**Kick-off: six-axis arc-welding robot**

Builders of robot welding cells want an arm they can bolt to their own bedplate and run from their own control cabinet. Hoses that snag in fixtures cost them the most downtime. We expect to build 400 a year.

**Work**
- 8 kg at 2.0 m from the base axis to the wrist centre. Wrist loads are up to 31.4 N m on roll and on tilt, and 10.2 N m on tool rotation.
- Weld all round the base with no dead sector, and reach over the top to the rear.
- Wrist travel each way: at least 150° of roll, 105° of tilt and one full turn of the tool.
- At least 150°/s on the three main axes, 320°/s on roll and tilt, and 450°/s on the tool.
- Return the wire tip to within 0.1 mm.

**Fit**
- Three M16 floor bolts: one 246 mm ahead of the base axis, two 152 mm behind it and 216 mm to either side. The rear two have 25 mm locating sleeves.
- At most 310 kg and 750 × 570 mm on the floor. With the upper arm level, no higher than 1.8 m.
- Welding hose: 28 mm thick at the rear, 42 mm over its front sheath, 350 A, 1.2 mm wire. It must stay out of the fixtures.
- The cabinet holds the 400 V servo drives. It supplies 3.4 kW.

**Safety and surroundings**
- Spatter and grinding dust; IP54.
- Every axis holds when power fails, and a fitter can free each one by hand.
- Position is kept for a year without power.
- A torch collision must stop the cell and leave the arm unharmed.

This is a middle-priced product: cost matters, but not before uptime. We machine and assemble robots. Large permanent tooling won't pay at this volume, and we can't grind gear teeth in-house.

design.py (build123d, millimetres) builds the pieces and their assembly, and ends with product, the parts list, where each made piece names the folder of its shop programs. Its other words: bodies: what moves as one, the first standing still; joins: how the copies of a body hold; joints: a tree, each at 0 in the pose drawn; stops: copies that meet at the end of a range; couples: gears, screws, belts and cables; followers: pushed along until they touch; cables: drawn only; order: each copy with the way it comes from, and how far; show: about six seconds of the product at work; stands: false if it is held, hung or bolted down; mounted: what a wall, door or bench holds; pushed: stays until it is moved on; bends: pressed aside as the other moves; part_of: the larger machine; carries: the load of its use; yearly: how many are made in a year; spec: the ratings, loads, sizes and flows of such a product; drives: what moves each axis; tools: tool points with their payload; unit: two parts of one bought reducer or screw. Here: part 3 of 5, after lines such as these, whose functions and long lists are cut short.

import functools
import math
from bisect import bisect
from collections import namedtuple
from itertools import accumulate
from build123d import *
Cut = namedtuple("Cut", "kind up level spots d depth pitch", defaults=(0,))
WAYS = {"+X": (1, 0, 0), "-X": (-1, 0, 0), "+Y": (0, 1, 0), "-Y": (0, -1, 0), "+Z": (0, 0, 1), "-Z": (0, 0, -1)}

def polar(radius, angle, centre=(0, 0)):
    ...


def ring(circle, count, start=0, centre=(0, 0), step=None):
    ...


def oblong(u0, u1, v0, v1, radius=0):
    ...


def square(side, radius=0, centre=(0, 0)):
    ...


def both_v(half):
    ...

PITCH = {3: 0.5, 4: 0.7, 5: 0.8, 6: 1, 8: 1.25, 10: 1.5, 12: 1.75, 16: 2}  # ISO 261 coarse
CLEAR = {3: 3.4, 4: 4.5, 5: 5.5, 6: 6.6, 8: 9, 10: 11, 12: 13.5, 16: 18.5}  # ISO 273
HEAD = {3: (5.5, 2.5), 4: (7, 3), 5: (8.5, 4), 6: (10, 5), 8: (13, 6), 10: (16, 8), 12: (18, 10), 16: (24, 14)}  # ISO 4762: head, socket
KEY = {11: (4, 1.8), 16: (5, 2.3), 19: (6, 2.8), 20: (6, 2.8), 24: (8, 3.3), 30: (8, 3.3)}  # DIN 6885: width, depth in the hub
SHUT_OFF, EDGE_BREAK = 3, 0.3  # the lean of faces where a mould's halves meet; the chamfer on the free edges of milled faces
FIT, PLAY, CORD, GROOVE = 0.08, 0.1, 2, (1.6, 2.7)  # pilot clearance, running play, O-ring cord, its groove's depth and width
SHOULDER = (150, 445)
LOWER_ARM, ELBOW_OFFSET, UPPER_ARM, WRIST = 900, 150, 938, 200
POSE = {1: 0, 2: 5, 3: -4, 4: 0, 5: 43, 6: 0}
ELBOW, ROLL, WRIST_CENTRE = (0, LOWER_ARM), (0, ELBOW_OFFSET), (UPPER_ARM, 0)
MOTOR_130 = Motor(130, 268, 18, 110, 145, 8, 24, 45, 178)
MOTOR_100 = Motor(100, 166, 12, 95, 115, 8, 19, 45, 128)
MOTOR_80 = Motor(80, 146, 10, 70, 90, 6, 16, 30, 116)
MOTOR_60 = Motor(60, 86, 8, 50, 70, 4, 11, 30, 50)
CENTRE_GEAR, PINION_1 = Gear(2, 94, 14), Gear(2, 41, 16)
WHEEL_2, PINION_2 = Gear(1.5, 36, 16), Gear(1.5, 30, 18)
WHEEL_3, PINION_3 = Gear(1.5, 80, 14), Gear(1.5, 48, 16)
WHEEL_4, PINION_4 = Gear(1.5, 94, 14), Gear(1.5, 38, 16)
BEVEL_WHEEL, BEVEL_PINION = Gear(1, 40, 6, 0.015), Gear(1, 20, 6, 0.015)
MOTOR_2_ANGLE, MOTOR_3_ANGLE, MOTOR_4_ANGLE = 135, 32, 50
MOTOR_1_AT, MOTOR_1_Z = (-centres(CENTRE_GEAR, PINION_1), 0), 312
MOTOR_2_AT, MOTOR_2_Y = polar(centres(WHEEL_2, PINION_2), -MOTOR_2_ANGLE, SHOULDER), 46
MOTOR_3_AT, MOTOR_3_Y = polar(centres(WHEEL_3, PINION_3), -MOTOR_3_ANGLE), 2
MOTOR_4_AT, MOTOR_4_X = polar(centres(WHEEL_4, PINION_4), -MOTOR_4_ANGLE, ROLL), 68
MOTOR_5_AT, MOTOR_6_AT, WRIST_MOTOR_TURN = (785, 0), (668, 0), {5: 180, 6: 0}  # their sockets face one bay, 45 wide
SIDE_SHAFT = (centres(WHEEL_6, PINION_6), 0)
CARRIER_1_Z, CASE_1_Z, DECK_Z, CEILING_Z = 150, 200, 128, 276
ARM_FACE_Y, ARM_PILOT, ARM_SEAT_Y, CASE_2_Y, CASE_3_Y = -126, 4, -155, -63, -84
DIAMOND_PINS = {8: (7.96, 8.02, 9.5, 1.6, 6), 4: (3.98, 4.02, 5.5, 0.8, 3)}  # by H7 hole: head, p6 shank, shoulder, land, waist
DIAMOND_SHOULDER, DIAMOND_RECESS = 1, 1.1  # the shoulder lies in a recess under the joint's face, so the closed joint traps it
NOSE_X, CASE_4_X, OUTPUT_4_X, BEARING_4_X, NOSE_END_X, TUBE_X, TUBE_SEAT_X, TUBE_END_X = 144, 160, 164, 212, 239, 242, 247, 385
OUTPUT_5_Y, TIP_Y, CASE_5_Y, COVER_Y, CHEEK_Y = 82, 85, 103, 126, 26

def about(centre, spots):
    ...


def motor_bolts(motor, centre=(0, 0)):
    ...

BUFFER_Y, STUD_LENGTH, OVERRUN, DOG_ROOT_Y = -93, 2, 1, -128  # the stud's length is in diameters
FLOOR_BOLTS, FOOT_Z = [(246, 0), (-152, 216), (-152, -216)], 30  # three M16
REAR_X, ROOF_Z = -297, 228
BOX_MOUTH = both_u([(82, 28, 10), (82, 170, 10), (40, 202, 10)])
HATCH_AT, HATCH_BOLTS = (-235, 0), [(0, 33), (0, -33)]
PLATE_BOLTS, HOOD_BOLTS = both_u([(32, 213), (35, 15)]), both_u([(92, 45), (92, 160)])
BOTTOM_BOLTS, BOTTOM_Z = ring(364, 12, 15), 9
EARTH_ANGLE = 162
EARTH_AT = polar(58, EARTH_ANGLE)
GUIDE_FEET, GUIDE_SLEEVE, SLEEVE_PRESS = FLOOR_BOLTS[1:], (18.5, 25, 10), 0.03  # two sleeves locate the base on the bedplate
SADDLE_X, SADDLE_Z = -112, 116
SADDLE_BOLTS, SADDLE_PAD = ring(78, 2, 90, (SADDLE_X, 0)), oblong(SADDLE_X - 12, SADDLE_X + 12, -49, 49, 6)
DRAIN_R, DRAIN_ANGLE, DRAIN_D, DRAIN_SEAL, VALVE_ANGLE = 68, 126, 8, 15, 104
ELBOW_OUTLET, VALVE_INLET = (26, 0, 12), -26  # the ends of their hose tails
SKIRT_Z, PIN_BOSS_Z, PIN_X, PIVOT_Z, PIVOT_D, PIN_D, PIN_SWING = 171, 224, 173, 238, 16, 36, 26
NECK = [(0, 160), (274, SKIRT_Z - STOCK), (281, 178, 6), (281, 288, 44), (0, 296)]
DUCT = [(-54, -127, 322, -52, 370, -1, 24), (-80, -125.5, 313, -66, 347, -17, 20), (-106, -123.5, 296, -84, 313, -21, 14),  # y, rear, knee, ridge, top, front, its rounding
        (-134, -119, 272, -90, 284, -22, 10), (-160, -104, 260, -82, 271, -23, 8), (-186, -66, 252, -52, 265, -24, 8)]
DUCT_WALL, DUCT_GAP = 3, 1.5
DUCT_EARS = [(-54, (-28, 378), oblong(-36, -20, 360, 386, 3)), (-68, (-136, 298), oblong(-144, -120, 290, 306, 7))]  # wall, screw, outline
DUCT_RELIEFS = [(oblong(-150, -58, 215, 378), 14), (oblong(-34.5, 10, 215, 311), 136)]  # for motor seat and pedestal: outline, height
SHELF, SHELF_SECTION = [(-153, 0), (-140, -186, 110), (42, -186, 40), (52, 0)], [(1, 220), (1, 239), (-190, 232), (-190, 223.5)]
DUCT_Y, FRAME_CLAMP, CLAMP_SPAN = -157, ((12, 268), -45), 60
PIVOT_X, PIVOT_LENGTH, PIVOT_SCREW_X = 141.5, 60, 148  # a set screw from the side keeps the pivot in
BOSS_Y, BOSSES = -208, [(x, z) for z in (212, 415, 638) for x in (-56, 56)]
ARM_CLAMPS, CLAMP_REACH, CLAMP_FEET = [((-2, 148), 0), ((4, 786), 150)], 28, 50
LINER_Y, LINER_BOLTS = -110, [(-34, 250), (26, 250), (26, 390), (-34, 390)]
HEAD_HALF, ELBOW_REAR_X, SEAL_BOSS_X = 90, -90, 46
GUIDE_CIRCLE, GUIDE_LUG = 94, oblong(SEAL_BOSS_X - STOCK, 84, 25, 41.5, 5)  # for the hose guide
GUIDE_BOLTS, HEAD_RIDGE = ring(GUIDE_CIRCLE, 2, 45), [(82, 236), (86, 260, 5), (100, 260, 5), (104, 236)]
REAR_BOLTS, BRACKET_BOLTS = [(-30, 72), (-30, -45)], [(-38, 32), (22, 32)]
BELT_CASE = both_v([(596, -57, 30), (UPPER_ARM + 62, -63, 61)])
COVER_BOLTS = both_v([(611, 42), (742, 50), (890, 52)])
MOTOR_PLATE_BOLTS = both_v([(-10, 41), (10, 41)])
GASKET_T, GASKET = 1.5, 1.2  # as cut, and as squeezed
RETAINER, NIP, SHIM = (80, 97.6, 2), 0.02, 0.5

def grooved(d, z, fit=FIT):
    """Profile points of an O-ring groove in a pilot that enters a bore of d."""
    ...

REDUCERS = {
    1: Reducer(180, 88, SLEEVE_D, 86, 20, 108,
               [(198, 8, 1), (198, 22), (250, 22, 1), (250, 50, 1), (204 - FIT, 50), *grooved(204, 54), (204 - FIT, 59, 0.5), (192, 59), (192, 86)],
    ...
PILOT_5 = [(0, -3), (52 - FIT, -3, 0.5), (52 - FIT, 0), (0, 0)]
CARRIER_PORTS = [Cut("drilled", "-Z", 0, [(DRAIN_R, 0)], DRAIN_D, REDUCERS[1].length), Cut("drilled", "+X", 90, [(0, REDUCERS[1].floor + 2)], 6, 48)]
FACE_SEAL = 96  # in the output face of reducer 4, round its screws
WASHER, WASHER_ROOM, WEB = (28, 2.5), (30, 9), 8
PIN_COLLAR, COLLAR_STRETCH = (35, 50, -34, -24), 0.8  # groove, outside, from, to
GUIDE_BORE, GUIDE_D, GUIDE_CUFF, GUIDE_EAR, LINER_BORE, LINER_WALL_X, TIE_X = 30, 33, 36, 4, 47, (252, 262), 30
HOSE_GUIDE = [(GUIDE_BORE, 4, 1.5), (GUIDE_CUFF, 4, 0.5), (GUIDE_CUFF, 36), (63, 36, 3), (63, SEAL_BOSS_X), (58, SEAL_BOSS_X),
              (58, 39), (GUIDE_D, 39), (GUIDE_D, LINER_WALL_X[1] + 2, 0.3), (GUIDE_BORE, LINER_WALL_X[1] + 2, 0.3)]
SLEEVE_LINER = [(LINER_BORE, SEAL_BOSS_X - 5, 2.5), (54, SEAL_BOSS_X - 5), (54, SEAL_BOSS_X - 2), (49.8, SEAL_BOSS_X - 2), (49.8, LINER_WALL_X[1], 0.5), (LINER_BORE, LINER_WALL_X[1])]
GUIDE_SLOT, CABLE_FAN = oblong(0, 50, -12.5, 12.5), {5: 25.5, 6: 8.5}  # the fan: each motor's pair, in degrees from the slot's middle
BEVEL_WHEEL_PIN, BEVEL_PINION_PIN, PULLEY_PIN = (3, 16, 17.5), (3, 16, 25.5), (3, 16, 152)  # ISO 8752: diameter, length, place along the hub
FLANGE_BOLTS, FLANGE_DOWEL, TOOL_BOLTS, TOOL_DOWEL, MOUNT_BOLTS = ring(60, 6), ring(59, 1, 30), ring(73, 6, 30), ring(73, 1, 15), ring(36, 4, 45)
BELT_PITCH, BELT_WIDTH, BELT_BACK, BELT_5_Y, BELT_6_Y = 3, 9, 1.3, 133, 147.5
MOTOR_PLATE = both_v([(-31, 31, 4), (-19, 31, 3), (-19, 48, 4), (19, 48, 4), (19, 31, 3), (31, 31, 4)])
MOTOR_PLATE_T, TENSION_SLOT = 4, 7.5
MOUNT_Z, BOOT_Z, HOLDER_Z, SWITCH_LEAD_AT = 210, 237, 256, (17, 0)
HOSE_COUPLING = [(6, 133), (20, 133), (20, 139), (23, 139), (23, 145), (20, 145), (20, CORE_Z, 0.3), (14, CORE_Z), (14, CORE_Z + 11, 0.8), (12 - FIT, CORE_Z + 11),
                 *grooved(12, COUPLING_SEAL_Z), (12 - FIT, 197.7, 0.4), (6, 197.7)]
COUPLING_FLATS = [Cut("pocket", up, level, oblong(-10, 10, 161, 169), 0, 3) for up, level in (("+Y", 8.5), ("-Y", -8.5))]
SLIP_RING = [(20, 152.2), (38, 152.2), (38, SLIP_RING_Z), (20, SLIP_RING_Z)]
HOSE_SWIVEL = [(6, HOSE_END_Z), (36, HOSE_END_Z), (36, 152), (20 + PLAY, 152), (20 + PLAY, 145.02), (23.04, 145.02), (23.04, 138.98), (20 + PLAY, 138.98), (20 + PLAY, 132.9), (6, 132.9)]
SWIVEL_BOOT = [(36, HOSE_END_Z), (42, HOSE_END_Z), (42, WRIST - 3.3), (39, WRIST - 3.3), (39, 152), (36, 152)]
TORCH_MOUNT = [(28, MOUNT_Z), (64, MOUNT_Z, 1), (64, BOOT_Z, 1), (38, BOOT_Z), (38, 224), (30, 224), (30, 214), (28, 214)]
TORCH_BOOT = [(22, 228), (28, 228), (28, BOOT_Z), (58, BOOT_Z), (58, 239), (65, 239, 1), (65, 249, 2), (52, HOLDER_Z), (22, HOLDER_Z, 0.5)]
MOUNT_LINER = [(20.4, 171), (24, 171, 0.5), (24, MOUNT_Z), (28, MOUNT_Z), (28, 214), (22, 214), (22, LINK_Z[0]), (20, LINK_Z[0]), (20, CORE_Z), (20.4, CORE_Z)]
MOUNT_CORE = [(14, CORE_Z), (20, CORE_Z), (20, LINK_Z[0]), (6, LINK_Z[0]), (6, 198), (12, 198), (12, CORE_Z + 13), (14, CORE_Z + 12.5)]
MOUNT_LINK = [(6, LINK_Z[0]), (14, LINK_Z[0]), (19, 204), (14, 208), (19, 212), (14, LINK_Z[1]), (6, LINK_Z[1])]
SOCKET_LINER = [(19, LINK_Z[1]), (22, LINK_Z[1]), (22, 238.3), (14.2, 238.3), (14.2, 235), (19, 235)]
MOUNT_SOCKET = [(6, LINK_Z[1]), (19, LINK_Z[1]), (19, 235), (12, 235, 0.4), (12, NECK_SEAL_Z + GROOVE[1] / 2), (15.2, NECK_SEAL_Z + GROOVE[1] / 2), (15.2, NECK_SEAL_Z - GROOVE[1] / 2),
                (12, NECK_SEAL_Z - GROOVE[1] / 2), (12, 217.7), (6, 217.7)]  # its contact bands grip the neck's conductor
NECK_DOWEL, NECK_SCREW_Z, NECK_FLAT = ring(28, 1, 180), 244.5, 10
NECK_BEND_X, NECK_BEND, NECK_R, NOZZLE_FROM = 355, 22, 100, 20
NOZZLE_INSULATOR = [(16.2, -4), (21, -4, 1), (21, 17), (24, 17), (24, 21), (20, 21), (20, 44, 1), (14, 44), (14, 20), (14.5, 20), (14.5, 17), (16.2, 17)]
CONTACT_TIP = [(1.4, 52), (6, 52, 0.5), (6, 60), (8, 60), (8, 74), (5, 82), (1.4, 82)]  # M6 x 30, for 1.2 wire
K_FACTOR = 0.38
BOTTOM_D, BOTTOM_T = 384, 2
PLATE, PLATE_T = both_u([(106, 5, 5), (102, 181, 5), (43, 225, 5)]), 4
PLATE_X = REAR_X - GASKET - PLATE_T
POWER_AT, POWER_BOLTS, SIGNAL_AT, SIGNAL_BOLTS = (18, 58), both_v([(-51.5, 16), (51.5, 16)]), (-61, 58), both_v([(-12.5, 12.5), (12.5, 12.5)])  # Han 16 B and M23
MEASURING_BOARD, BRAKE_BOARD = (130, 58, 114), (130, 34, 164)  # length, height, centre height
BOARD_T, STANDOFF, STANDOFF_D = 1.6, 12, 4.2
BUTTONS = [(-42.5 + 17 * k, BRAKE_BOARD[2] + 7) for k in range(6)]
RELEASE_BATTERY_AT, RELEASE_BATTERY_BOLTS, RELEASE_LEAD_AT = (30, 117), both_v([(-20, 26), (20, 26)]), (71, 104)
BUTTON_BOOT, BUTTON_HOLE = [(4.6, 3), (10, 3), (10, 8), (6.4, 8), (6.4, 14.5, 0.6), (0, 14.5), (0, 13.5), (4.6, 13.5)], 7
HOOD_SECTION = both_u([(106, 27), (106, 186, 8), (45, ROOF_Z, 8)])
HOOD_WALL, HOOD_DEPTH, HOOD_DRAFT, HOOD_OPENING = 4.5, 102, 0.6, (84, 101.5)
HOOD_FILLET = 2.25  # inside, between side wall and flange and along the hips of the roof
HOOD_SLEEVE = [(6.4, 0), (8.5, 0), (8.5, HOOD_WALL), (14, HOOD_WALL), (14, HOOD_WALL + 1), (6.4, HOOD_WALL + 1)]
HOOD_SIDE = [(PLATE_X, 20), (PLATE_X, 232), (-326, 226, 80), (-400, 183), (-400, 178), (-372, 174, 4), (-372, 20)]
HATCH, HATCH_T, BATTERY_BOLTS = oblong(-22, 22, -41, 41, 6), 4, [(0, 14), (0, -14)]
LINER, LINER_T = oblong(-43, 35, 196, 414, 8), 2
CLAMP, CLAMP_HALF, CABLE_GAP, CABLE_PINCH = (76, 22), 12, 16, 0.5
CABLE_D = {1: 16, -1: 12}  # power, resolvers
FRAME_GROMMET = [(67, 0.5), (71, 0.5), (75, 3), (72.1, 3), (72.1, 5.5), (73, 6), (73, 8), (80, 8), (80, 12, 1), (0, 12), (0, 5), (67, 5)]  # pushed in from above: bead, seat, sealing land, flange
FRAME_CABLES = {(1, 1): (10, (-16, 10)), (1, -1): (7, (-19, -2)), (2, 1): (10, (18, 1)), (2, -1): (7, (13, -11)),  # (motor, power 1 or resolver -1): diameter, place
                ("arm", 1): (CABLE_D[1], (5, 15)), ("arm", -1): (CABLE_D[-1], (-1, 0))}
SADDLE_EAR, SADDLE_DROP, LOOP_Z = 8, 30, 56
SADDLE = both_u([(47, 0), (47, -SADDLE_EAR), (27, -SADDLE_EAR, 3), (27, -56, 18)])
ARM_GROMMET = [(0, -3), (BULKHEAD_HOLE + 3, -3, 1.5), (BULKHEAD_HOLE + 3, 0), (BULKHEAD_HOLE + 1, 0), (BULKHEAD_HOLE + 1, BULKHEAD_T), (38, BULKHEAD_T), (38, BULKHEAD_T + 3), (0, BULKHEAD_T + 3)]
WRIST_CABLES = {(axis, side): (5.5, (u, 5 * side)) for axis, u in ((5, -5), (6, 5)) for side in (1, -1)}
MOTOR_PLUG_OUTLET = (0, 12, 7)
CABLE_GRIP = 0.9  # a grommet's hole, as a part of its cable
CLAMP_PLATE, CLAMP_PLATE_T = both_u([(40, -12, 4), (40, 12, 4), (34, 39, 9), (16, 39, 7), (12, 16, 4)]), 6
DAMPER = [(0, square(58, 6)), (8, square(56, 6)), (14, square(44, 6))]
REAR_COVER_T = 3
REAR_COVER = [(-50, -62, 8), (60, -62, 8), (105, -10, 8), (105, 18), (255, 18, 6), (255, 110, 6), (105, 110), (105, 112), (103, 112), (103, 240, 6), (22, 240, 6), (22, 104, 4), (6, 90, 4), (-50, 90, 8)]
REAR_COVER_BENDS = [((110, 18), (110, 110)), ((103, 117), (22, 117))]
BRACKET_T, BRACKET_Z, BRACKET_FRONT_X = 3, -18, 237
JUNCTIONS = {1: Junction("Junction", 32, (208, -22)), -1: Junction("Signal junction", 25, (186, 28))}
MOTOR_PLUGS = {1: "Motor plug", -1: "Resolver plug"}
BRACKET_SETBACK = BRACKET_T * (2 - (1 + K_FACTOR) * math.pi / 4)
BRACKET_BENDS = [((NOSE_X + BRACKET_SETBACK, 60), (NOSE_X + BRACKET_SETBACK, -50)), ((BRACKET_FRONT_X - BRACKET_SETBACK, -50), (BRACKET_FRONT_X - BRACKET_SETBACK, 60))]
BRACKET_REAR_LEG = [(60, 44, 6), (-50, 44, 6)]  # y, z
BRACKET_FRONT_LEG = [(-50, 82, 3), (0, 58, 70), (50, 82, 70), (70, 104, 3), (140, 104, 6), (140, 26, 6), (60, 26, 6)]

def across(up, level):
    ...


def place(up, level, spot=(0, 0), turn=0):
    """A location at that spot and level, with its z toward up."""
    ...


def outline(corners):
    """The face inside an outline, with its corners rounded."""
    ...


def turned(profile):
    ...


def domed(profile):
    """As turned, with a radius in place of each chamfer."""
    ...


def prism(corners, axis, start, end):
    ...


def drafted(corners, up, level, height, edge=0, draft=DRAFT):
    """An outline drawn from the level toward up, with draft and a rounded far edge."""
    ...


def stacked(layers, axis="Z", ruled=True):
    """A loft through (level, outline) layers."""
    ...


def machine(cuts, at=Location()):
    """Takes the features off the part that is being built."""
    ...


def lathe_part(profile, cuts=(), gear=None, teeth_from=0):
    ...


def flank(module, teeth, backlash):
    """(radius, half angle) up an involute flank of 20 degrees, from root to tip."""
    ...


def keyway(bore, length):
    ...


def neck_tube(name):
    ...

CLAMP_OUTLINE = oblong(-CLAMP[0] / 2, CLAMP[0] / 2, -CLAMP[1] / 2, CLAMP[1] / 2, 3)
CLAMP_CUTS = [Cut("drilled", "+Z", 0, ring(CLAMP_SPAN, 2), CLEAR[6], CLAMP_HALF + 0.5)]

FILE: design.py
def make_clamp_half():
    with BuildPart() as part:
        extrude(outline(CLAMP_OUTLINE), -CLAMP_HALF)
        for side, d in CABLE_D.items():
            with Locations((side * CABLE_GAP / 2, 0, CABLE_PINCH)):
                Cylinder(d / 2, 2 * CLAMP[1], rotation=(90, 0, 0), mode=Mode.SUBTRACT)
        machine(CLAMP_CUTS)
    return part.part


def below_eaves():
    """The cavity's side of the face on which the hood's mould shuts: it leans along the side walls, then follows the edge of the peak."""
    (tip_x, tip_z), (x, z, _) = HOOD_SIDE[4:6]
    near, far = (PLATE_X, z - (PLATE_X - x) * math.tan(math.radians(SHUT_OFF))), (2 * tip_x - x, 2 * tip_z - z)
    return prism([(PLATE_X, 0), near, (x, z), far, (far[0], 0)], "Y", -120, 120)


def hood_roof_room():
    """What the mould's core forms: the room under the roof, from the eaves up."""
    section = [(u - math.copysign(HOOD_WALL, u), v - HOOD_WALL / (1 if abs(u) < 50 else 2), *r) for u, v, *r in HOOD_SECTION]
    roof = [(u + way, v - HOOD_WALL, *r) for (u, v, *r), way in zip(HOOD_SIDE[1:4], (0, 0, -1))]
    with BuildPart() as part:
        add(drafted(section, "-X", PLATE_X, HOOD_DEPTH, draft=HOOD_DRAFT))
        add(prism([(PLATE_X, 0), *roof, (roof[-1][0], 0)], "Y", -120, 120), mode=Mode.INTERSECT)
        fillet(part.edges().filter_by(lambda hip: abs((hip % 0.5).X * (hip % 0.5).Z) > 0.1), HOOD_FILLET)
        add(below_eaves(), mode=Mode.SUBTRACT)
    return part.solid()


def hood_opening():
    """What the mould's cavity forms: the room between the side walls and between their flanges."""
    flanges, walls = [oblong(-half, half, 0, ROOF_Z) for half in HOOD_OPENING]
    with BuildPart() as part:
        add(drafted(walls, "-X", PLATE_X - HOOD_WALL, HOOD_DEPTH, draft=-HOOD_DRAFT))
        fillet(part.faces().sort_by(Axis.X)[-1].edges().filter_by(Axis.Z), HOOD_FILLET)
        add(drafted(flanges, "-X", PLATE_X, HOOD_DEPTH, draft=-HOOD_DRAFT))
        add(below_eaves(), mode=Mode.INTERSECT)
    return part.solid()


def make_hood():
    with BuildPart() as part:
        add(drafted(HOOD_SECTION, "-X", PLATE_X, HOOD_DEPTH, draft=HOOD_DRAFT))
        add(prism(HOOD_SIDE, "Y", -120, 120), mode=Mode.INTERSECT)
        add([hood_roof_room(), hood_opening()], mode=Mode.SUBTRACT)
        machine([Cut("drilled", "+X", PLATE_X, HOOD_BOLTS, CLEAR[8], HOOD_WALL + 1)])
    return part.part


def duct_body(wall=0):
    sections = [(y + wall / 2, [(rear + wall, 230), (front - wall, 230), (front - wall, top - wall, radius - wall), (ridge + wall / 4, top - wall, 16 - wall), (rear + wall, knee - wall / 2, 16 - wall)])
                for y, rear, knee, ridge, top, front, radius in DUCT]
    with BuildPart() as part:
        add(stacked(sections, "Y", ruled=False))
        if wall:
            split(bisect_by=across("Y", DUCT[-1][0] + wall), keep=Keep.BOTTOM)
    return part.solid()


def duct_cover_rooms():
    """What the mould's core forms: the inside, and the rim along the frame's neck, shelf, motor seat and pedestal."""
    return [duct_body(DUCT_WALL), Pos(0, 0, DUCT_GAP) * domed([(d and d + 2 * DUCT_GAP, *rest) for d, *rest in NECK]),
            Pos(0, 0, DUCT_GAP) * prism(SHELF_SECTION, "X", -150, 10), *[drafted(corners, "-Y", DUCT[0][0], height, draft=SHUT_OFF) for corners, height in DUCT_RELIEFS],
            *[place("-Y", wall, spot) * turned([(0, 0), (CLEAR[5], 0), (CLEAR[5], DUCT_WALL), (0, DUCT_WALL)]) for wall, spot, _ in DUCT_EARS]]


def make_duct_cover():
    with BuildPart() as part:
        add(duct_body())
        add([drafted(ear, "-Y", wall, DUCT_WALL, draft=0.5) for wall, _, ear in DUCT_EARS])
        add(duct_cover_rooms(), mode=Mode.SUBTRACT)
    return part.part


def make_hose_guide():
    with BuildPart() as part:
        add(turned(HOSE_GUIDE))
        with BuildSketch(Plane.XY.offset(SEAL_BOSS_X)):
            with PolarLocations(GUIDE_CIRCLE / 2 - 5, 2, 45):
                RectangleRounded(24, 14, 4)
        extrude(amount=-GUIDE_EAR)
        add(prism(GUIDE_SLOT, "Z", 0, SEAL_BOSS_X) - turned([(0, 0), (GUIDE_CUFF, 0), (GUIDE_CUFF, 50), (0, 50)]), mode=Mode.SUBTRACT)
        machine([Cut("drilled", "+Z", SEAL_BOSS_X, GUIDE_BOLTS, CLEAR[5], GUIDE_EAR + 1)])
    return part.part


def make_sleeve_liner():
    with BuildPart() as part:
        extrude(across("Z", LINER_WALL_X[0]) * flat(LINER_BORE + 1, (GUIDE_D + 3, [(0, 0)]), GUIDE_SLOT), LINER_WALL_X[1] - LINER_WALL_X[0])
        add(domed(SLEEVE_LINER))
    return part.part


# ================================================================ sheet pieces: the flat, then the piece
def flat(edge, *holes):
    """A blank inside an outline or a diameter; each hole is (diameter, spots) or an outline."""
    with BuildSketch() as sketch:
        add(outline(edge)) if isinstance(edge, list) else Circle(edge / 2)
        for hole in holes:
            if isinstance(hole, list):
                add(outline(hole), mode=Mode.SUBTRACT)
            else:
                with Locations(hole[1]):
                    Circle(hole[0] / 2, mode=Mode.SUBTRACT)
    return sketch.face()


def sheet_part(blank, thickness, bends=(), cuts=()):
    """Each bend folds what lies right of its line up by 90 degrees, round one thickness."""
    half, reach = thickness * (1 + K_FACTOR) * math.pi / 4, 1000
    with BuildPart() as part:
        plate = extrude(blank, thickness, dir=WAYS["+Z"])
        lines = [(Plane(a, x_dir=(Vector(b) - Vector(a)).cross(Vector(0, 0, 1))).location, math.dist(a, b)) for a, b in bends]
        beyond = lambda x: prism(oblong(x, reach, -reach, reach), "Z", -1, thickness + 1)
        for line, _ in lines:
            add(line * beyond(-half), mode=Mode.SUBTRACT)
        for line, length in lines:
            fold = line * Pos(-half, 0, 2 * thickness) * Rot(0, -90, 0) * Pos(-half, 0, -2 * thickness) * line.inverse()
            add(line * Solid.revolve(across("X", -half) * outline(oblong(0, length, 0, thickness)), 90, Axis((-half, 0, 2 * thickness), (0, -1, 0))))
            add(fold * (plate & (line * beyond(half))).solid())
        if cuts:
            machine(cuts)
    return part.part


def board_bolts(board, centre=0):
    return [(u * (board[0] / 2 - 5), centre + v * (board[1] / 2 - 5)) for u in (1, -1) for v in (1, -1)]


def on_leg(bend, y, z, *radius):
    """Where a point of the bracket's rear (0) or front (1) leg lies in the flat."""
    return BRACKET_BENDS[bend][0][0] + (z - BRACKET_Z - BRACKET_SETBACK) * (1 if bend else -1), y, *radius


STANDOFFS = board_bolts(MEASURING_BOARD, MEASURING_BOARD[2]), board_bolts(BRAKE_BOARD, BRAKE_BOARD[2])
Sheet = namedtuple("Sheet", "thickness edge holes bends cuts", defaults=((), ()))
SHEETS = {
    "Bottom plate": Sheet(BOTTOM_T, BOTTOM_D, [(CLEAR[5], BOTTOM_BOLTS)]),
    "Bottom gasket": Sheet(GASKET_T, BOTTOM_D, [(CLEAR[5], BOTTOM_BOLTS), (344, [(0, 0)])]),
    "Connector plate": Sheet(PLATE_T, PLATE, [(CLEAR[6], PLATE_BOLTS + HOOD_BOLTS), (BUTTON_HOLE, BUTTONS), (20.5, [SIGNAL_AT]), (9, [RELEASE_LEAD_AT]),
                                              oblong(POWER_AT[0] - 41, POWER_AT[0] + 41, POWER_AT[1] - 17.5, POWER_AT[1] + 17.5, 2)], (),
                             [Cut("tapped", "+Z", PLATE_T, about(POWER_AT, POWER_BOLTS) + about(RELEASE_BATTERY_AT, RELEASE_BATTERY_BOLTS), 4, 6), Cut("tapped", "+Z", PLATE_T, about(SIGNAL_AT, SIGNAL_BOLTS), 3, 6),
                              Cut("drilled", "+Z", PLATE_T, sum(STANDOFFS, []), STANDOFF_D, 6)]),
    "Plate gasket": Sheet(GASKET_T, PLATE, [(CLEAR[6], PLATE_BOLTS + HOOD_BOLTS), BOX_MOUTH]),
    "Battery hatch": Sheet(HATCH_T, HATCH, [(CLEAR[4], HATCH_BOLTS), (CLEAR[3], BATTERY_BOLTS)]),
    "Hatch gasket": Sheet(GASKET_T, HATCH, [(CLEAR[4], HATCH_BOLTS), (CLEAR[3], BATTERY_BOLTS)]),
    "Slot liner": Sheet(LINER_T, LINER, [(CLEAR[5], LINER_BOLTS)]),
    "Clamp plate": Sheet(CLAMP_PLATE_T, CLAMP_PLATE, [(CLEAR[6], ring(CLAMP_FEET, 2, 0, (0, CLAMP_REACH)))], (), [Cut("tapped", "+Z", CLAMP_PLATE_T, ring(CLAMP_SPAN, 2), 6, 9)]),
    "Rear cover": Sheet(REAR_COVER_T, REAR_COVER, [(CLEAR[6], REAR_BOLTS)], REAR_COVER_BENDS),
    "Cable bracket": Sheet(BRACKET_T, [on_leg(0, *p) for p in BRACKET_REAR_LEG] + [on_leg(1, *p) for p in BRACKET_FRONT_LEG],
                           [(CLEAR[6], [on_leg(0, *p) for p in BRACKET_BOLTS]), (12, [on_leg(1, *p) for p in BRACKET_BOLTS]), *[(j.d + 0.4, [j.at]) for j in JUNCTIONS.values()]], BRACKET_BENDS),
    "Motor plate": Sheet(MOTOR_PLATE_T, MOTOR_PLATE, [(MOTOR_60.spigot + 0.3, [(0, 0)]), *[oblong(u - TENSION_SLOT / 2, u + TENSION_SLOT / 2, v - 2.25, v + 2.25, 2) for u, v in MOTOR_PLATE_BOLTS]], (),
                         [Cut("tapped", "+Z", MOTOR_PLATE_T, motor_bolts(MOTOR_60), 4, 6)]),
    "Bearing retainer": Sheet(RETAINER[2], RETAINER[1], [(RETAINER[0], [(0, 0)])]),
    "Cover gasket": Sheet(GASKET_T, BELT_CASE, [(CLEAR[4], COVER_BOLTS), both_v([(625, -51, 4), (730, -53, 3), (736, -43, 3), (748, -43, 3), (754, -53, 3), (878, -55, 3), (884, -45, 3), (896, -45, 3),
                                                                               (902, -56, 3), (UPPER_ARM + 56, -57, 55)])])}


def cut_from_sheet(name):
    sheet = SHEETS[name]
    return sheet_part(flat(sheet.edge, *sheet.holes), sheet.thickness, sheet.bends, sheet.cuts)


def make_bottom_plate():
    return cut_from_sheet("Bottom plate")


def make_bottom_gasket():
    return cut_from_sheet("Bottom gasket")


def make_connector_plate():
    return cut_from_sheet("Connector plate")


def make_plate_gasket():
    return cut_from_sheet("Plate gasket")


def make_battery_hatch():
    return cut_from_sheet("Battery hatch")


def make_hatch_gasket():
    return cut_from_sheet("Hatch gasket")


def make_slot_liner():
    return cut_from_sheet("Slot liner")


def make_clamp_plate():
    return cut_from_sheet("Clamp plate")


def make_rear_cover():
    return cut_from_sheet("Rear cover")


def make_cable_bracket():
    return cut_from_sheet("Cable bracket")


def make_motor_plate():
    return cut_from_sheet("Motor plate")


def make_bearing_retainer():
    return cut_from_sheet("Bearing retainer")


def make_cover_gasket():
    return cut_from_sheet("Cover gasket")


def bare_board(board):
    return sheet_part(flat(oblong(-board[0] / 2, board[0] / 2, -board[1] / 2, board[1] / 2), (3.2, board_bolts(board))), BOARD_T)


def make_measuring_board():
    return bare_board(MEASURING_BOARD)


def make_brake_board():
    return bare_board(BRAKE_BOARD)


# ================================================================ bought motors: z = 0 is the flange face, the shaft points to -z
def motor_rooms(motor):
    """Diameter, start and end of the rooms for rotor, brake and resolver."""
    return [(round(motor.square * d), round(motor.length * a), round(motor.length * b)) for d, a, b in ((0.48, 0.14, 0.56), (0.68, 0.62, 0.76), (0.44, 0.8, 0.9))]


def motor_socket(motor, side):
    """The mouth of the power (1) or resolver (-1) socket."""
    return motor.square / 2 + motor.square // 10, side * motor.square // 7, motor.sockets


def socket_d(motor, side):
    return motor.square // (5 if side > 0 else 6)


def make_stator(motor):
    half, notch, panel = motor.square / 2, motor_bolts(motor)[0][0] - HEAD[motor.screw][0] / 2 - 1.5, motor.square // 4
    (rotor, r0, r1), (brake, b0, b1), (resolver, s0, s1) = motor_rooms(motor)
    journal, lid = motor.shaft + 6 + PLAY, round(motor.length * 0.79)
    spigot = [(motor.spigot - FIT, -6, 0.5), *grooved(motor.spigot, -3)] if motor != MOTOR_60 else [(motor.spigot - FIT, -3, 0.5)]
    with BuildPart() as part:
        extrude(outline(square(motor.square, motor.square // 10)), motor.length)
        add(turned([(0, spigot[0][1]), *spigot, (motor.spigot - FIT, 0), (0, 0)]))
        barrel = Rot(0, 0, 45) * turned([(0, 0), (motor.square - 2, 0), (motor.square - 2, lid), (0, lid)])
        reliefs = [prism(oblong(notch, motor.square, notch, motor.square, HEAD[motor.screw][0] / 2), "Z", motor.flange, motor.length),
                   prism(oblong(-panel, panel, motor.flange + 2, r1 + 3, 3), "X", half / 2, half) - barrel,
                   *[prism(oblong(-half, half, z, z + 1.5), "X", half - 1, half) for z in (lid, motor.length - 5)]]
        add([Rot(0, 0, 90 * k) * relief for k in range(4) for relief in reliefs], mode=Mode.SUBTRACT)
        cap_screw = socketed([(0, -1), (motor.square / 15, -1), (motor.square / 15, motor.square // 40, 0.3), (0, motor.square // 40)], motor.square / 30, motor.square // 40, 1)
        with Locations(Plane.XY.offset(motor.length)), PolarLocations(notch * 1.15, 4, 45):
            add(cap_screw)
        if motor == MOTOR_130:
            for up, way in (("+Y", 1), ("-Y", -1)):
                add(drafted(oblong(-panel - 6, panel + 6, motor.length - 32, motor.length - 10, 3), up, way * half, 1, draft=0))
                add([place(up, way * (half - 0.5), (u, motor.length - 21)) * cap_screw for u in (-panel + 2, panel - 2)])
                add([place(up, way * (notch - 2), (u, lid)) * cap_screw for u in (10 - half, half - 10)])
        for side in (1, -1):
            x, y, z = motor_socket(motor, side)
            add(place("+X", 0, (y, z)) * turned([(0, half - 8), (socket_d(motor, side), half - 8), (socket_d(motor, side), x, 1), (0, x)]))
        add(turned([(0, -7), (journal, -7), (journal, r0), (rotor, r0), (rotor, r1), (journal, r1), (journal, b0), (brake, b0), (brake, b1), (journal, b1),
                    (journal, s0), (resolver, s0), (resolver, s1), (0, s1)]), mode=Mode.SUBTRACT)
        machine([Cut("drilled", "+Z", motor.flange, motor_bolts(motor), CLEAR[motor.screw], motor.flange + 1)])
    return part.part


def key(bore, start, end):
    width, depth = KEY[bore]
    return prism(oblong(bore / 2 - 2, bore / 2 + depth - 0.3, -width / 2 + 0.01, width / 2 - 0.01), "Z", start, end)


def shaft_flat(d, start, end):
    return prism(oblong(d / 2 - 0.5, d, -d, d), "Z", start, end)


def rotor_cuts(motor):
    return [Cut("tapped", "-Z", -motor.reach, [(0, 0)], 6, 16)] if motor != MOTOR_60 else []


def make_rotor(motor):
    (rotor, r0, r1), _, (_, _, s1) = motor_rooms(motor)
    shaft, journal, shoulder = motor.shaft - 0.02, motor.shaft + 6, -8.5 if motor != MOTOR_60 else -3
    with BuildPart() as part:
        add(turned([(0, -motor.reach), (shaft, -motor.reach, 0.5), (shaft, shoulder), (journal, shoulder), (journal, r0 + PLAY), (rotor - 1, r0 + PLAY),
                    (rotor - 1, r1 - PLAY), (journal, r1 - PLAY), (journal, s1 - 1), (0, s1 - 1)]))
        if motor != MOTOR_60:
            add(key(motor.shaft, 2 - motor.reach, shoulder - 2))
            machine(rotor_cuts(motor))
        else:
            add(shaft_flat(motor.shaft, -motor.reach, -8), mode=Mode.SUBTRACT)
            add(Rot(0, 0, 180) * key(motor.shaft, 2 - motor.reach, -8))
    return part.part


def motor_ring(motor, room):
    d, start, end = motor_rooms(motor)[room]
    return lathe_part([(motor.shaft + 7, start), (d, start, 1), (d, end, 1), (motor.shaft + 7, end)])


def make_brake(motor):
    return motor_ring(motor, 1)


def make_resolver(motor):
    return motor_ring(motor, 2)


# ================================================================ bought reducers, gears and belts
def race(d, z, play=0):
    return [(d + play, z - 3 - play / 2), (d + 3 + play, z - 3 - play / 2), (d + 3 + play, z + 3 + play / 2), (d + play, z + 3 + play / 2)]


def make_reducer_case(axis):
    r = REDUCERS[axis]
    bore = r.output - FIT
    return lathe_part([(bore + PLAY, r.case[0][1]), *r.case, (bore + PLAY, r.case[-1][1]), *race(bore, r.length / 2, PLAY)[::-1]], r.case_cuts)


def make_reducer_output(axis):
    r = REDUCERS[axis]
    d, bore = r.output - FIT, r.shaft + PLAY
    with BuildPart() as part:
        add(turned([(r.through, 0), (d, 0, 0.5), *race(d, r.length / 2), (d, r.length), (bore, r.length), *race(r.shaft, (r.floor + r.length) / 2, PLAY)[::-1], (bore, r.floor), (r.through, r.floor)]))
        if axis == 1:
            machine(CARRIER_PORTS, Rot(0, 0, DRAIN_ANGLE))
        if axis == 4:
            add(make_ring(FACE_SEAL - 2 * CORD, FACE_SEAL - 2 * CORD + 2 * GROOVE[1], GROOVE[0]), mode=Mode.SUBTRACT)
        if axis == 5:
            add(turned(PILOT_5))
        machine(r.output_cuts)
    return part.part


def make_reducer_input(axis):
    r = REDUCERS[axis]
    with BuildPart() as part:
        add(lathe_part([(r.input[-1][0], r.floor + 1), (r.shaft, r.floor + 1), *race(r.shaft, (r.floor + r.length) / 2), *r.input], r.input_cuts))
        if axis in (2, 3):
            add(key(20, r.wheel_at, r.input[-1][1] - 1))
        if axis == 5:
            add(shaft_flat(r.shaft, 39, 49), mode=Mode.SUBTRACT)
            add(Rot(0, 0, 180) * key(r.shaft, 40, 54))
    return part.part


def bevel(gear, mate, bore, hub, pin):
    """A straight bevel gear with its apex at the origin; hub is the profile behind the teeth."""
    cone, reach = math.atan2(gear.teeth, mate.teeth), gear.module * math.hypot(gear.teeth, mate.teeth) / 2
    side = flank(gear.module, gear.teeth / math.cos(cone), gear.backlash)
    side[0] = (side[0][0] - 0.3, side[0][1])
    heel = Plane((0, 0, reach / math.cos(cone)), x_dir=(math.cos(cone), 0, -math.sin(cone)), z_dir=(math.sin(cone), 0, math.cos(cone)))
    points = [heel.from_local_coords(p) for p in both_v([polar(r, a) for r, a in side])]
    toe, root = 1 - gear.width / reach, heel.from_local_coords((side[0][0] + 0.3, 0))
    tooth = Solid.make_loft([Wire.make_polygon([p * f for p in points]) for f in (toe + 0.01, 0.99)], ruled=True)
    with BuildPart() as part:
        add(turned([(bore, root.Z * toe), (2 * root.X * toe, root.Z * toe), (2 * root.X, root.Z), *hub, (bore, hub[-1][1])]))
        add([Rot(0, 0, 360 * k / gear.teeth) * tooth for k in range(gear.teeth)])
        machine([Cut("drilled", "+X", 12, [(0, pin[2])], pin[0], 24)])
    return part.part


def make_bevel_wheel():
    return bevel(BEVEL_WHEEL, BEVEL_PINION, 10, [(37, 13.5), (20, 13.5), (20, 22), (15, 22), (15, 29)], BEVEL_WHEEL_PIN)


def make_bevel_pinion():
    return bevel(BEVEL_PINION, BEVEL_WHEEL, 10, [(16, 22), (16, 29), (13, 29), (13, 30)], BEVEL_PINION_PIN)


def pulley_d(pulley):
    return pulley.teeth * BELT_PITCH / math.pi - 0.76


def pulley_hole(pulley):
    if not pulley.screw_at:
        return Cut("drilled", "+X", pulley_d(pulley) / 2, [(0, PULLEY_PIN[2])], PULLEY_PIN[0], pulley_d(pulley))
    return Cut("tapped", "+X", pulley.hub[0] / 2, [(0, pulley.screw_at)], 4, (pulley.hub[0] - pulley.bore) / 2 + 1)


def make_pulley(pulley):
    d = pulley_d(pulley)
    with BuildPart() as part:
        with BuildSketch(Plane.XY.offset(pulley.start)):
            Circle(d / 2)
            with PolarLocations(d / 2 - 0.3, pulley.teeth):
                Circle(0.95, mode=Mode.SUBTRACT)
        extrude(amount=pulley.end - pulley.start)
        flanges = [(d + 5, pulley.start - 1, pulley.start), (d + 5, pulley.end, pulley.end + 1)] if pulley.bore == MOTOR_60.shaft else []
        add([turned([(0, a), (wide, a), (wide, b), (0, b)]) for wide, a, b in [pulley.hub, *flanges]])
        machine([Cut("drilled", "+Z", 170, [(0, 0)], pulley.bore + 0.02, 60), pulley_hole(pulley)])
        if pulley.screw_at:
            add(Rot(0, 0, 180) * keyway(pulley.bore, 170), mode=Mode.SUBTRACT)
    return part.part


def make_belt(small, large, distance):
    """Round the large pulley at the origin and the small one behind it. Its teeth are left off"""
    lean = 180 - math.degrees(math.acos((pulley_d(large) - pulley_d(small)) / 2 / distance))
    with BuildPart() as part:
        with BuildSketch():
            for grow, mode in ((BELT_BACK, Mode.ADD), (0, Mode.SUBTRACT)):
                with BuildLine():
                    front = ThreePointArc(*[polar(pulley_d(large) / 2 + grow, a) for a in (-lean, 0, lean)])
                    rear = ThreePointArc(*[polar(pulley_d(small) / 2 + grow, a, (-distance, 0)) for a in (lean, 180, -lean)])
                    Line(front @ 1, rear @ 0)
                    Line(rear @ 1, front @ 0)
                make_face(mode=mode)
        extrude(amount=BELT_WIDTH, dir=WAYS["+Z"])
    return part.part


# ================================================================ standard parts and small bought units
def socketed(profile, across_flats, top, depth):
    with BuildPart() as part:
        add(turned(profile))
        with BuildSketch(Plane.XY.offset(top)):
            RegularPolygon(across_flats / 2, 6, major_radius=False)
        extrude(amount=-depth, mode=Mode.SUBTRACT)
    return part.part


@functools.cache
def make_screw(d, length):
    head, socket = HEAD[d]
    return socketed([(0, -length), (d, -length, 0.6 * PITCH[d]), (d, 0), (head, 0), (head, d, d / 10), (0, d)], socket, d, d * 0.55)


@functools.cache
def make_set_screw(d, length):
    return socketed([(0, -length), (d, -length, 0.6 * PITCH[d]), (d, 0), (0, 0)], d / 2, 0, d / 2)


def make_floor_bolt():
    # An M16x60, drawn down to the feet; the rest of it is in the welding cell's bedplate
    return make_screw(16, FOOT_Z + 3)


def make_oil_plug():
    return socketed([(0, -11), (12, -11, 1), (12, 0), (17, 0), (17, 4, 0.5), (0, 4)], 6, 4, 7)


def make_drain_elbow():
    with BuildPart() as part:
        add(turned([(0, -9), (12, -9, 1), (12, 0), (18, 0), (18, 20, 2), (0, 20)]))
        add(place("+X", 0, (0, ELBOW_OUTLET[2])) * turned([(0, 0), (9, 0), (9, ELBOW_OUTLET[0], 0.5), (0, ELBOW_OUTLET[0])]))
        machine([Cut("drilled", "-Z", -9, [(0, 0)], 7, 24), Cut("drilled", "+X", ELBOW_OUTLET[0], [ELBOW_OUTLET[1:]], 6.5, ELBOW_OUTLET[0])])
    return part.part


def make_drain_valve():
    with BuildPart() as part:
        add(turned([(0, 0), (6.5, 0), (6.5, VALVE_INLET), (9, VALVE_INLET, 0.5), (9, -11), (12, -11, 1), (12, 1), (14, 1), (14, 16, 1), (0, 16)]))
        with BuildSketch(Plane.XY.offset(1)):
            RegularPolygon(8.5, 6, major_radius=False)
        extrude(amount=6)
    return part.part


def make_dowel(d, length):
    return lathe_part([(0, 0), (d, 0, d / 10), (d, length, d / 10), (0, length)])


def make_diamond_pin(d):
    """The shoulder stands on the origin, over the round shank; the head keeps two lands, toward +y and -y."""
    head, shank, shoulder, land, waist = DIAMOND_PINS[d]
    tip = DIAMOND_SHOULDER + d
    relief = both_v([(d, d / 2), (land / 2, d / 2), (waist / 2, land / 2)])
    with BuildPart() as part:
        add(turned([(0, -d), (shank, -d, d / 10), (shank, 0), (shoulder, 0), (shoulder, DIAMOND_SHOULDER), (head, DIAMOND_SHOULDER), (head, tip, d / 10), (0, tip)]))
        with PolarLocations(0, 2):
            add(prism(relief, "Z", DIAMOND_SHOULDER, tip), mode=Mode.SUBTRACT)
    return part.part


def make_pivot_pin():
    with BuildPart() as part:
        add(make_dowel(PIVOT_D, PIVOT_LENGTH))
        machine([Cut("tapped", "+Z", PIVOT_LENGTH, [(0, 0)], 8, 16)])
    return part.part


def make_ring(bore, d, height):
    return lathe_part([(bore, 0), (d, 0), (d, height), (bore, height)])


def make_spring_pin(d, length):
    with BuildPart() as part:
        add(turned([(0.6 * d, 0), (d + 0.04, 0, d / 10), (d + 0.04, length, d / 10), (0.6 * d, length)]))
        add(prism(oblong(-d / 12, d / 12, 0, d), "Z", 0, length), mode=Mode.SUBTRACT)
    return part.part


def make_standoff():
    return lathe_part([(0, 0), (STANDOFF_D, 0), (STANDOFF_D, STANDOFF), (3, STANDOFF), (3, STANDOFF - 6), (0, STANDOFF - 6)])


def make_inner_ring(bore, d, width):
    split = bore + 0.32 * (d - bore)
    return lathe_part([(bore, 0, 0.3), (split, 0), (split, width), (bore, width, 0.3)])


def make_outer_ring(bore, d, width):
    split = bore + 0.32 * (d - bore) + PLAY
    return lathe_part([(split, 0), (d, 0, 0.3), (d, width, 0.3), (split, width)])


def make_lip_seal(shaft, d, width):
    return lathe_part([(shaft + 2, 0), (d, 0), (d, width, 0.5), (d - 3, width), (d - 3, 2), (shaft + 5, 2), (shaft + 4, width - 1), (shaft + 1, width - 1), (shaft - 0.4, width - 2.5)])


def make_o_ring(seat):
    with BuildPart() as part:
        Torus(seat / 2 - GROOVE[0] + CORD / 2, CORD / 2)
    return part.part


def grommet(profile, cables):
    return lathe_part(profile, [Cut("drilled", "-Z", profile[0][1], [spot], d * CABLE_GRIP, 15) for d, spot in cables])

def make_frame_grommet():
    return grommet(FRAME_GROMMET, FRAME_CABLES.values())


def make_arm_grommet():
    return grommet(ARM_GROMMET, WRIST_CABLES.values())


def make_harness_saddle():
    with BuildPart() as part:
        extrude(across("X", 0) * flat(SADDLE, *[(d, [(u, v - SADDLE_DROP)]) for d, (u, v) in FRAME_CABLES.values()]), 10, both=True)
        machine([Cut("drilled", "+Z", 0, about((-SADDLE_X, 0), SADDLE_BOLTS), CLEAR[6], SADDLE_EAR)])
    return part.part


def make_motor_plug(side):
    """z = 0 is the socket's mouth."""
    with BuildPart() as part:
        add(prism(oblong(-7.5, 7.5, -7.5, MOTOR_PLUG_OUTLET[1], 4), "Z", -5, 12))
        machine([Cut("cleared", "-Z", -5, [(0, 0)], socket_d(MOTOR_60, side), 5)])
    return part.part


def make_earth_lug():
    with BuildPart() as part:
        extrude(flat(oblong(-5, 10, -5, 5, 4), (5.3, [(0, 0)])), 1)
        add(prism(oblong(-2.8, 2.8, 0, 5.6, 2), "X", 8, 16))
    return part.part


def make_damper():
    with BuildPart() as part:
        add(stacked(DAMPER))
        machine([Cut("sunk", "+Z", 4, [(0, 0)], 15, 11), Cut("drilled", "+Z", 4, [(0, 0)], CLEAR[8], 5)])
    return part.part


def make_stop_buffer(stop):
    stud = STUD_LENGTH * stop.stud
    return lathe_part([(0, -stud), (stop.stud, -stud, 1), (stop.stud, 0), (stop.d, 0), (stop.d, stop.height, 2), (0, stop.height)])


def make_pin_collar():
    groove, d, start, end = PIN_COLLAR
    bore = groove - COLLAR_STRETCH
    return lathe_part([(bore, start), (d, start, 1), (d, end, 1), (bore, end)])


def make_guide_sleeve():
    # Drawn down to the feet, like the floor bolts; its other half is in the bedplate
    bore, d, height = GUIDE_SLEEVE
    return lathe_part([(bore, 0), (d + SLEEVE_PRESS, 0), (d + SLEEVE_PRESS, height, 0.5), (bore, height)])


def make_cable_tie():
    with BuildPart() as part:
        extrude(flat(oblong(-7, 14, -7, 7, 3), (CLEAR[6], [(0, 0)])), 3)
        extrude(across("Y", 0) * flat(oblong(7.5, 41.5, 0, 20, 8), oblong(9, 40, 1.5, 18.5, 6.5)), 2.5, both=True)
    return part.part


def make_cuff_tie():
    """Round the hose guide's cuff and the four wrist cables."""
    d = WRIST_CABLES[5, 1][0]
    with BuildPart() as part:
        with BuildSketch():
            for grow, mode in ((1.2, Mode.ADD), (0, Mode.SUBTRACT)):
                Circle(GUIDE_CUFF / 2 + grow, mode=mode)
                SlotArc(Edge.make_three_point_arc(*[polar((GUIDE_CUFF + d) / 2 - 0.5, way * CABLE_FAN[5]) for way in (-1, 0, 1)]), d + 1 + 2 * grow, mode=mode)
        extrude(amount=5)
    return part.part


def make_power_socket():
    with BuildPart() as part:
        extrude(flat(oblong(-56.5, 56.5, -21.5, 21.5, 4), (CLEAR[4], POWER_BOLTS)), 5)
        add([prism(oblong(-46, 46, -21, 21, 4), "Z", 5, 29), prism(oblong(-39, 39, -17, 17, 2), "Z", -20, 0), prism(oblong(-40, 40, 20, 26, 2), "Z", 12, 40)])
        add(prism(oblong(-41, 41, -17, 17, 2), "Z", 14, 29), mode=Mode.SUBTRACT)
        with Locations((0, 0, 18)):
            with GridLocations(6, 6, 4, 5):
                Cylinder(1.25, 10)
            with GridLocations(48, 9, 2, 3):
                Cylinder(2, 10)
    return part.part


def make_signal_socket():
    with BuildPart() as part:
        extrude(flat(square(32, 3), (CLEAR[3], SIGNAL_BOLTS)), 3)
        add(turned([(0, -14), (20, -14, 1), (20, 0), (23, 0), (23, 22, 0.5), (19, 22), (19, 10), (0, 10)]))
    return part.part


def make_release_button():
    with BuildPart() as part:
        extrude(outline(square(6)), 3.6)
        add(turned([(0, 0), (3.5, 0), (3.5, 13, 0.3), (0, 13)]))
    return part.part


def make_button_boot():
    return lathe_part(BUTTON_BOOT)


def make_release_battery():
    with BuildPart() as part:
        extrude(flat(oblong(-50, 50, -31, 31, 4), (CLEAR[4], RELEASE_BATTERY_BOLTS)), 5)
        add(prism(oblong(-48, 48, -21, 21, 4), "Z", 5, 50))
    return part.part


def make_hood_sleeve():
    return lathe_part(HOOD_SLEEVE)


BATTERY_CUTS, TORCH_MOUNT_CUTS = [Cut("tapped", "+Z", 0, BATTERY_BOLTS, 3, 8)], [Cut("tapped", "-Z", MOUNT_Z, MOUNT_BOLTS, 4, 10)]
TORCH_BOOT_CUTS = [Cut("tapped", "+X", 32.5, [(0, NECK_SCREW_Z)], 6, 23), Cut("reamed", "+Z", HOLDER_Z, NECK_DOWEL, 3.02, 5)]


def make_battery():
    with BuildPart() as part:
        extrude(outline(oblong(-10, 10, -21, 21, 8)), -58)
        machine(BATTERY_CUTS)
    return part.part


def make_junction(d):
    return lathe_part([(0, -30), (d - 4, -30), (d - 2, -24), (d - 2, -12), (d, -12), (d, 0), (d + 7, 0), (d + 7, 4), (d + 2, 4), (d + 2, 8), (d + 6, 8, 1), (d + 6, 22, 1),
                       (d, 22), (d - 2, 31), (d - 10, 36), (0, 36)])


def make_junction_nut(d):
    with BuildPart() as part:
        with BuildSketch():
            RegularPolygon(math.ceil(d / 2 + 2), 6, major_radius=False)
            Circle(d / 2, mode=Mode.SUBTRACT)
        extrude(amount=6)
    return part.part


def make_hose_coupling():
    return lathe_part(HOSE_COUPLING, COUPLING_FLATS)


def make_slip_ring():
    return lathe_part(SLIP_RING)


def make_hose_swivel():
    return lathe_part(HOSE_SWIVEL)


def make_swivel_boot():
    return lathe_part(SWIVEL_BOOT)


def make_torch_mount():
    with BuildPart() as part:
        add(lathe_part(TORCH_MOUNT, TORCH_MOUNT_CUTS))
        with Locations((*SWITCH_LEAD_AT, MOUNT_Z)):
            Cylinder(2.2, 8)  # the collision switch's socket
    return part.part


def make_mount_liner():
    return lathe_part(MOUNT_LINER)


def make_mount_core():
    return lathe_part(MOUNT_CORE)


def make_mount_link():
    return lathe_part(MOUNT_LINK)


def make_mount_socket():
    return lathe_part(MOUNT_SOCKET)


def make_socket_liner():
    return lathe_part(SOCKET_LINER)


def make_torch_boot():
    return lathe_part(TORCH_BOOT, TORCH_BOOT_CUTS)


def make_neck_sleeve():
    return neck_tube("Neck sleeve")


def make_nozzle_insulator():
    return lathe_part(NOZZLE_INSULATOR)


def make_contact_tip():
    return lathe_part(CONTACT_TIP)


# ================================================================ layout: where each copy sits, what carries it, and its step in the order
FLOOR = Location()
FRAME = Rot(0, 0, POSE[1])
LOWER = FRAME * Pos(SHOULDER[0], 0, SHOULDER[1]) * Rot(0, POSE[2], 0)
HOUSING = LOWER * Pos(0, 0, LOWER_ARM) * Rot(0, POSE[3], 0)
NOSE_AXIS = HOUSING * Pos(0, 0, ELBOW_OFFSET)
UPPER = NOSE_AXIS * Rot(POSE[4], 0, 0)
TILT = UPPER * Pos(UPPER_ARM, 0, 0) * Rot(0, POSE[5], 0)
TOOL = TILT * Rot(POSE[6], 0, 0)
FLIP = Rot(180, 0, 0)
GUIDE_AXIS, ROLL_AXIS, FLANGE_AXIS, PLATE_AT = NOSE_AXIS * place("+X", 0), UPPER * place("+X", 0), TOOL * place("+X", 0), place("+X", PLATE_X)
REDUCER_AT = {1: place("+Z", CARRIER_1_Z), 2: FRAME * place("+Y", ARM_FACE_Y - ARM_PILOT, SHOULDER), 3: HOUSING * place("+Y", ARM_FACE_Y - ARM_PILOT),
              4: NOSE_AXIS * place("-X", OUTPUT_4_X), 5: UPPER * place("+Y", OUTPUT_5_Y, WRIST_CENTRE)}
OUTPUT_TURN = {1: 0, 2: POSE[2], 3: -POSE[3], 4: -POSE[4], 5: POSE[5]}
MESH = {1: 180, 2: MOTOR_2_ANGLE, 3: MOTOR_3_ANGLE, 4: MOTOR_4_ANGLE, 5: 0}
INPUT_AT = {axis: at * Rot(0, 0, MESH[axis]) for axis, at in REDUCER_AT.items()}
MOTOR_AT = {1: FRAME * place("+Z", MOTOR_1_Z, MOTOR_1_AT), 2: FRAME * place("+Y", MOTOR_2_Y, MOTOR_2_AT, 180), 3: HOUSING * place("+Y", MOTOR_3_Y, MOTOR_3_AT),
            4: HOUSING * place("-X", MOTOR_4_X, MOTOR_4_AT, 90), 5: UPPER * place("-Y", COVER_Y, MOTOR_5_AT, WRIST_MOTOR_TURN[5]), 6: UPPER * place("-Y", COVER_Y, MOTOR_6_AT, WRIST_MOTOR_TURN[6])}
MOTORS = {1: MOTOR_130, 2: MOTOR_130, 3: MOTOR_100, 4: MOTOR_80, 5: MOTOR_60, 6: MOTOR_60}
SPURS = {1: (CENTRE_GEAR, PINION_1), 2: (WHEEL_2, PINION_2), 3: (WHEEL_3, PINION_3), 4: (WHEEL_4, PINION_4)}
WHEELS = {1: "Centre gear", 2: "Wheel 2", 3: "Wheel 3", 4: "Wheel 4"}
MOTOR_BODY = {1: "frame", 2: "frame", 3: "elbow", 4: "elbow", 5: "upper arm", 6: "upper arm"}
OUTPUT_BODY = {1: "base", 2: "lower arm", 3: "lower arm", 4: "upper arm", 5: "tilt"}
CROSS_AXIS, SIDE_AXIS = TILT * place("+Y", 0, turn=180 / BEVEL_PINION.teeth), TILT * place("+X", 0, SIDE_SHAFT)
NOZZLE_AXIS = TOOL * Pos(NECK_BEND_X, 0, -NECK_R) * Rot(0, NECK_BEND, 0) * Pos(0, 0, NECK_R) * place("+X", NOZZLE_FROM)
BEARINGS = {"6900": (10, 22, 6), "6901": (12, 24, 6), "61812": (60, 78, 10), "61820": (100, 125, 13), "RA7008": (70, 86, 8)}
SEALS = {65: (80, 8), 55: (68, 8), 100: (125, 12), 75: (90, 8)}  # shaft: seat, width

PLACES, BODIES, JOINS = {}, {"base": []}, []


def copy(piece, body, at, joined=None, join="press"):
    PLACES.setdefault(piece, []).append(at)
    name = f"{piece}-{len(PLACES[piece])}"
    BODIES.setdefault(body, []).append(name)
    if joined:
        JOINS.append([name, joined + "-1", join])
    return name


def point(at, *local):
    return [round(v, 4) for v in (at * Pos(*local or (0, 0, 0))).position]


def toward(at, way="+Z"):
    return [round(v, 6) for v in (at * Pos(WAYS[way] if isinstance(way, str) else way)).position - at.position]


def put(copies, at=FLOOR, way="+Z", travel=60):
    return {"put": copies, "from": toward(at, way), "travel": travel}


def fit(piece, body, at, way="+Z", travel=60, joined=None, join="press"):
    return put([copy(piece, body, at, joined, join)], at, way, travel)


def group(name, at, way, travel, *steps):
    return [{"group": name, "steps": list(steps)}, put(["@" + name], at, way, travel)]


def screws(d, length, body, at, up, level, spots):
    return put([copy(f"Screw M{d}x{length}", body, at * place(up, level, spot)) for spot in spots], at, up, length + 5)


def washers(d, body, at, up, level, spots):
    return put([copy(f"Washer M{d}", body, at * place(up, level, spot)) for spot in spots], at, up, 120)


def set_screw(d, length, body, at, tip, z):
    return fit(f"Set screw M{d}x{length}", body, at * place("+X", tip + length, (0, z)), travel=40)


def dowel(d, length, body, at, up, level, spots, host):
    return put([copy(f"Dowel {d}x{length}", body, at * place(up, level, spot) * Pos(0, 0, -length / 2), host) for spot in spots], at, up, length)


def diamond_pin(d, body, at, up, level, spots, host, centre=(0, 0)):
    """Pressed in with its lands on the circle about that centre."""
    u, v = spots[0]
    turn = math.degrees(math.atan2(v - centre[1], u - centre[0])) * across(up, level).z_dir.dot(Vector(WAYS[up]))
    return fit(f"Diamond pin {d}", body, at * place(up, level, (u, v), turn) * Pos(0, 0, -DIAMOND_RECESS), travel=2 * d, joined=host)


def spring_pin(pin, body, at, shaft):
    d, length, z = pin
    return fit(f"Spring pin {d}x{length}", body, at * place("+X", -length / 2, (0, z)), travel=40, joined=shaft)


def o_ring(seat, body, at, z, way):
    return fit(f"O-ring {seat}", body, at * Pos(0, 0, z), way, 140)


def bearing(size, at, way, travel, inner, shaft, outer, housing):
    return put([copy(f"Bearing {size} inner ring", inner, at, shaft), copy(f"Bearing {size} outer ring", outer, at, housing)], at, way, travel)


def reducer(axis):
    at = REDUCER_AT[axis]
    return put([copy(f"Reducer {axis} case", MOTOR_BODY[axis], at), copy(f"Reducer {axis} output", OUTPUT_BODY[axis], at * Rot(0, 0, OUTPUT_TURN[axis])),
                copy(f"Reducer {axis} input", f"input {axis}", INPUT_AT[axis])])


def wheel(axis, d=0, bolts=()):
    at, body, width = INPUT_AT[axis] * Pos(0, 0, REDUCERS[axis].wheel_at), f"input {axis}", SPURS[axis][0].width
    if bolts:
        return [fit(WHEELS[axis], body, at, travel=80), screws(d, 16, body, at, "+Z", WEB, bolts)]
    return [fit(WHEELS[axis], body, at), fit("End washer", body, at * Pos(0, 0, width)), screws(6, 16, body, at, "+Z", width + WASHER[1], [(0, 0)])]


def rotor_at(axis):
    if axis not in SPURS:
        return MOTOR_AT[axis]
    return Location(MOTOR_AT[axis].position, INPUT_AT[axis].orientation) * Rot(0, 0, 180 + 180 / SPURS[axis][1].teeth)


def motor(axis):
    name = f"Motor {MOTORS[axis].square} "
    return put([copy(name + part, MOTOR_BODY[axis], MOTOR_AT[axis]) for part in ("stator", "brake", "resolver")] + [copy(name + "rotor", f"rotor {axis}", rotor_at(axis))])


def geared_motor(axis, screw_length):
    m, at, body = MOTORS[axis], MOTOR_AT[axis], f"rotor {axis}"
    pinion, seat = rotor_at(axis) * Pos(0, 0, -m.reach - WASHER_ROOM[1] - 0.5), WASHER_ROOM[1] - WASHER[1]
    return [*group(f"motor {axis}", at, "+Z", 80, motor(axis), o_ring(m.spigot, MOTOR_BODY[axis], at, -3, "-Z"), fit(f"Pinion {axis}", body, pinion, "-Z"),
                   fit("End washer", body, pinion * Pos(0, 0, seat), "-Z"), screws(6, 16, body, pinion, "-Z", seat, [(0, 0)])),
            screws(m.screw, screw_length, MOTOR_BODY[axis], at, "+Z", m.flange, motor_bolts(m))]


def belt_motor(axis, pulley, spot):
    at, shaft = MOTOR_AT[axis], UPPER * place("+Y", 0, spot, WRIST_MOTOR_TURN[axis])
    return [*group(f"motor {axis}", UPPER, "+Y", 110, motor(axis), fit("Motor plate", "upper arm", at * FLIP), screws(4, 12, "upper arm", at, "+Z", MOTOR_60.flange, motor_bolts(MOTOR_60)),
                   fit(f"Pulley {pulley.teeth} teeth", f"rotor {axis}", shaft), set_screw(4, 6, f"rotor {axis}", shaft, pulley.bore / 2 - 0.5, pulley.screw_at)),
            screws(4, 12, "upper arm", UPPER, "+Y", COVER_Y + MOTOR_PLATE_T, about(spot, MOTOR_PLATE_BOLTS))]


def plug_at(axis, side):
    x, y, z = motor_socket(MOTORS[axis], side)
    return MOTOR_AT[axis] * place("+X", x, (y, z), -90 * side)


def motor_plug(axis, side):
    at = plug_at(axis, side)
    plug = copy(MOTOR_PLUGS[side], "upper arm", at)
    JOINS.append([plug, f"Motor {MOTORS[axis].square} stator-{axis - 4}", "press"])
    return {"put": [plug], "path": [toward(at, (0, 0, 8)), toward(UPPER, (0, 110, 0))]}


def clamp(body, seat, screw_length):
    middle = seat * Pos(0, 0, CLAMP_HALF)
    return [fit("Clamp half", body, middle), fit("Clamp half", body, middle * FLIP, "-Z"), screws(6, screw_length, body, middle, "+Z", CLAMP_HALF, ring(CLAMP_SPAN, 2))]


def arm_clamp(at, turn=0):
    return [fit("Clamp plate", "lower arm", at), screws(6, 16, "lower arm", at, "+Z", CLAMP_PLATE_T, ring(CLAMP_FEET, 2, 0, (0, CLAMP_REACH))),
            *clamp("lower arm", at * place("+Z", CLAMP_PLATE_T, turn=turn), 30)]


PIN_PLACE, PIVOT_AXIS = FRAME * Pos(PIN_X, 0, PIVOT_Z), FRAME * place("+X", 0, (0, PIVOT_Z))
FRAME_CLAMP_AT = FRAME * place("-Y", DUCT_Y, *FRAME_CLAMP)
ARM_CLAMP_AT = [LOWER * place("-Y", BOSS_Y, *where) for where in ARM_CLAMPS]
BATTERY_PLACE, HATCH_PLACE = place("+Z", ROOF_Z, HATCH_AT), place("+Z", ROOF_Z + GASKET, HATCH_AT)
EARTH_PLACE, BOARD_FACE = place("-Z", DECK_Z, EARTH_AT, -EARTH_ANGLE), STANDOFF + BOARD_T
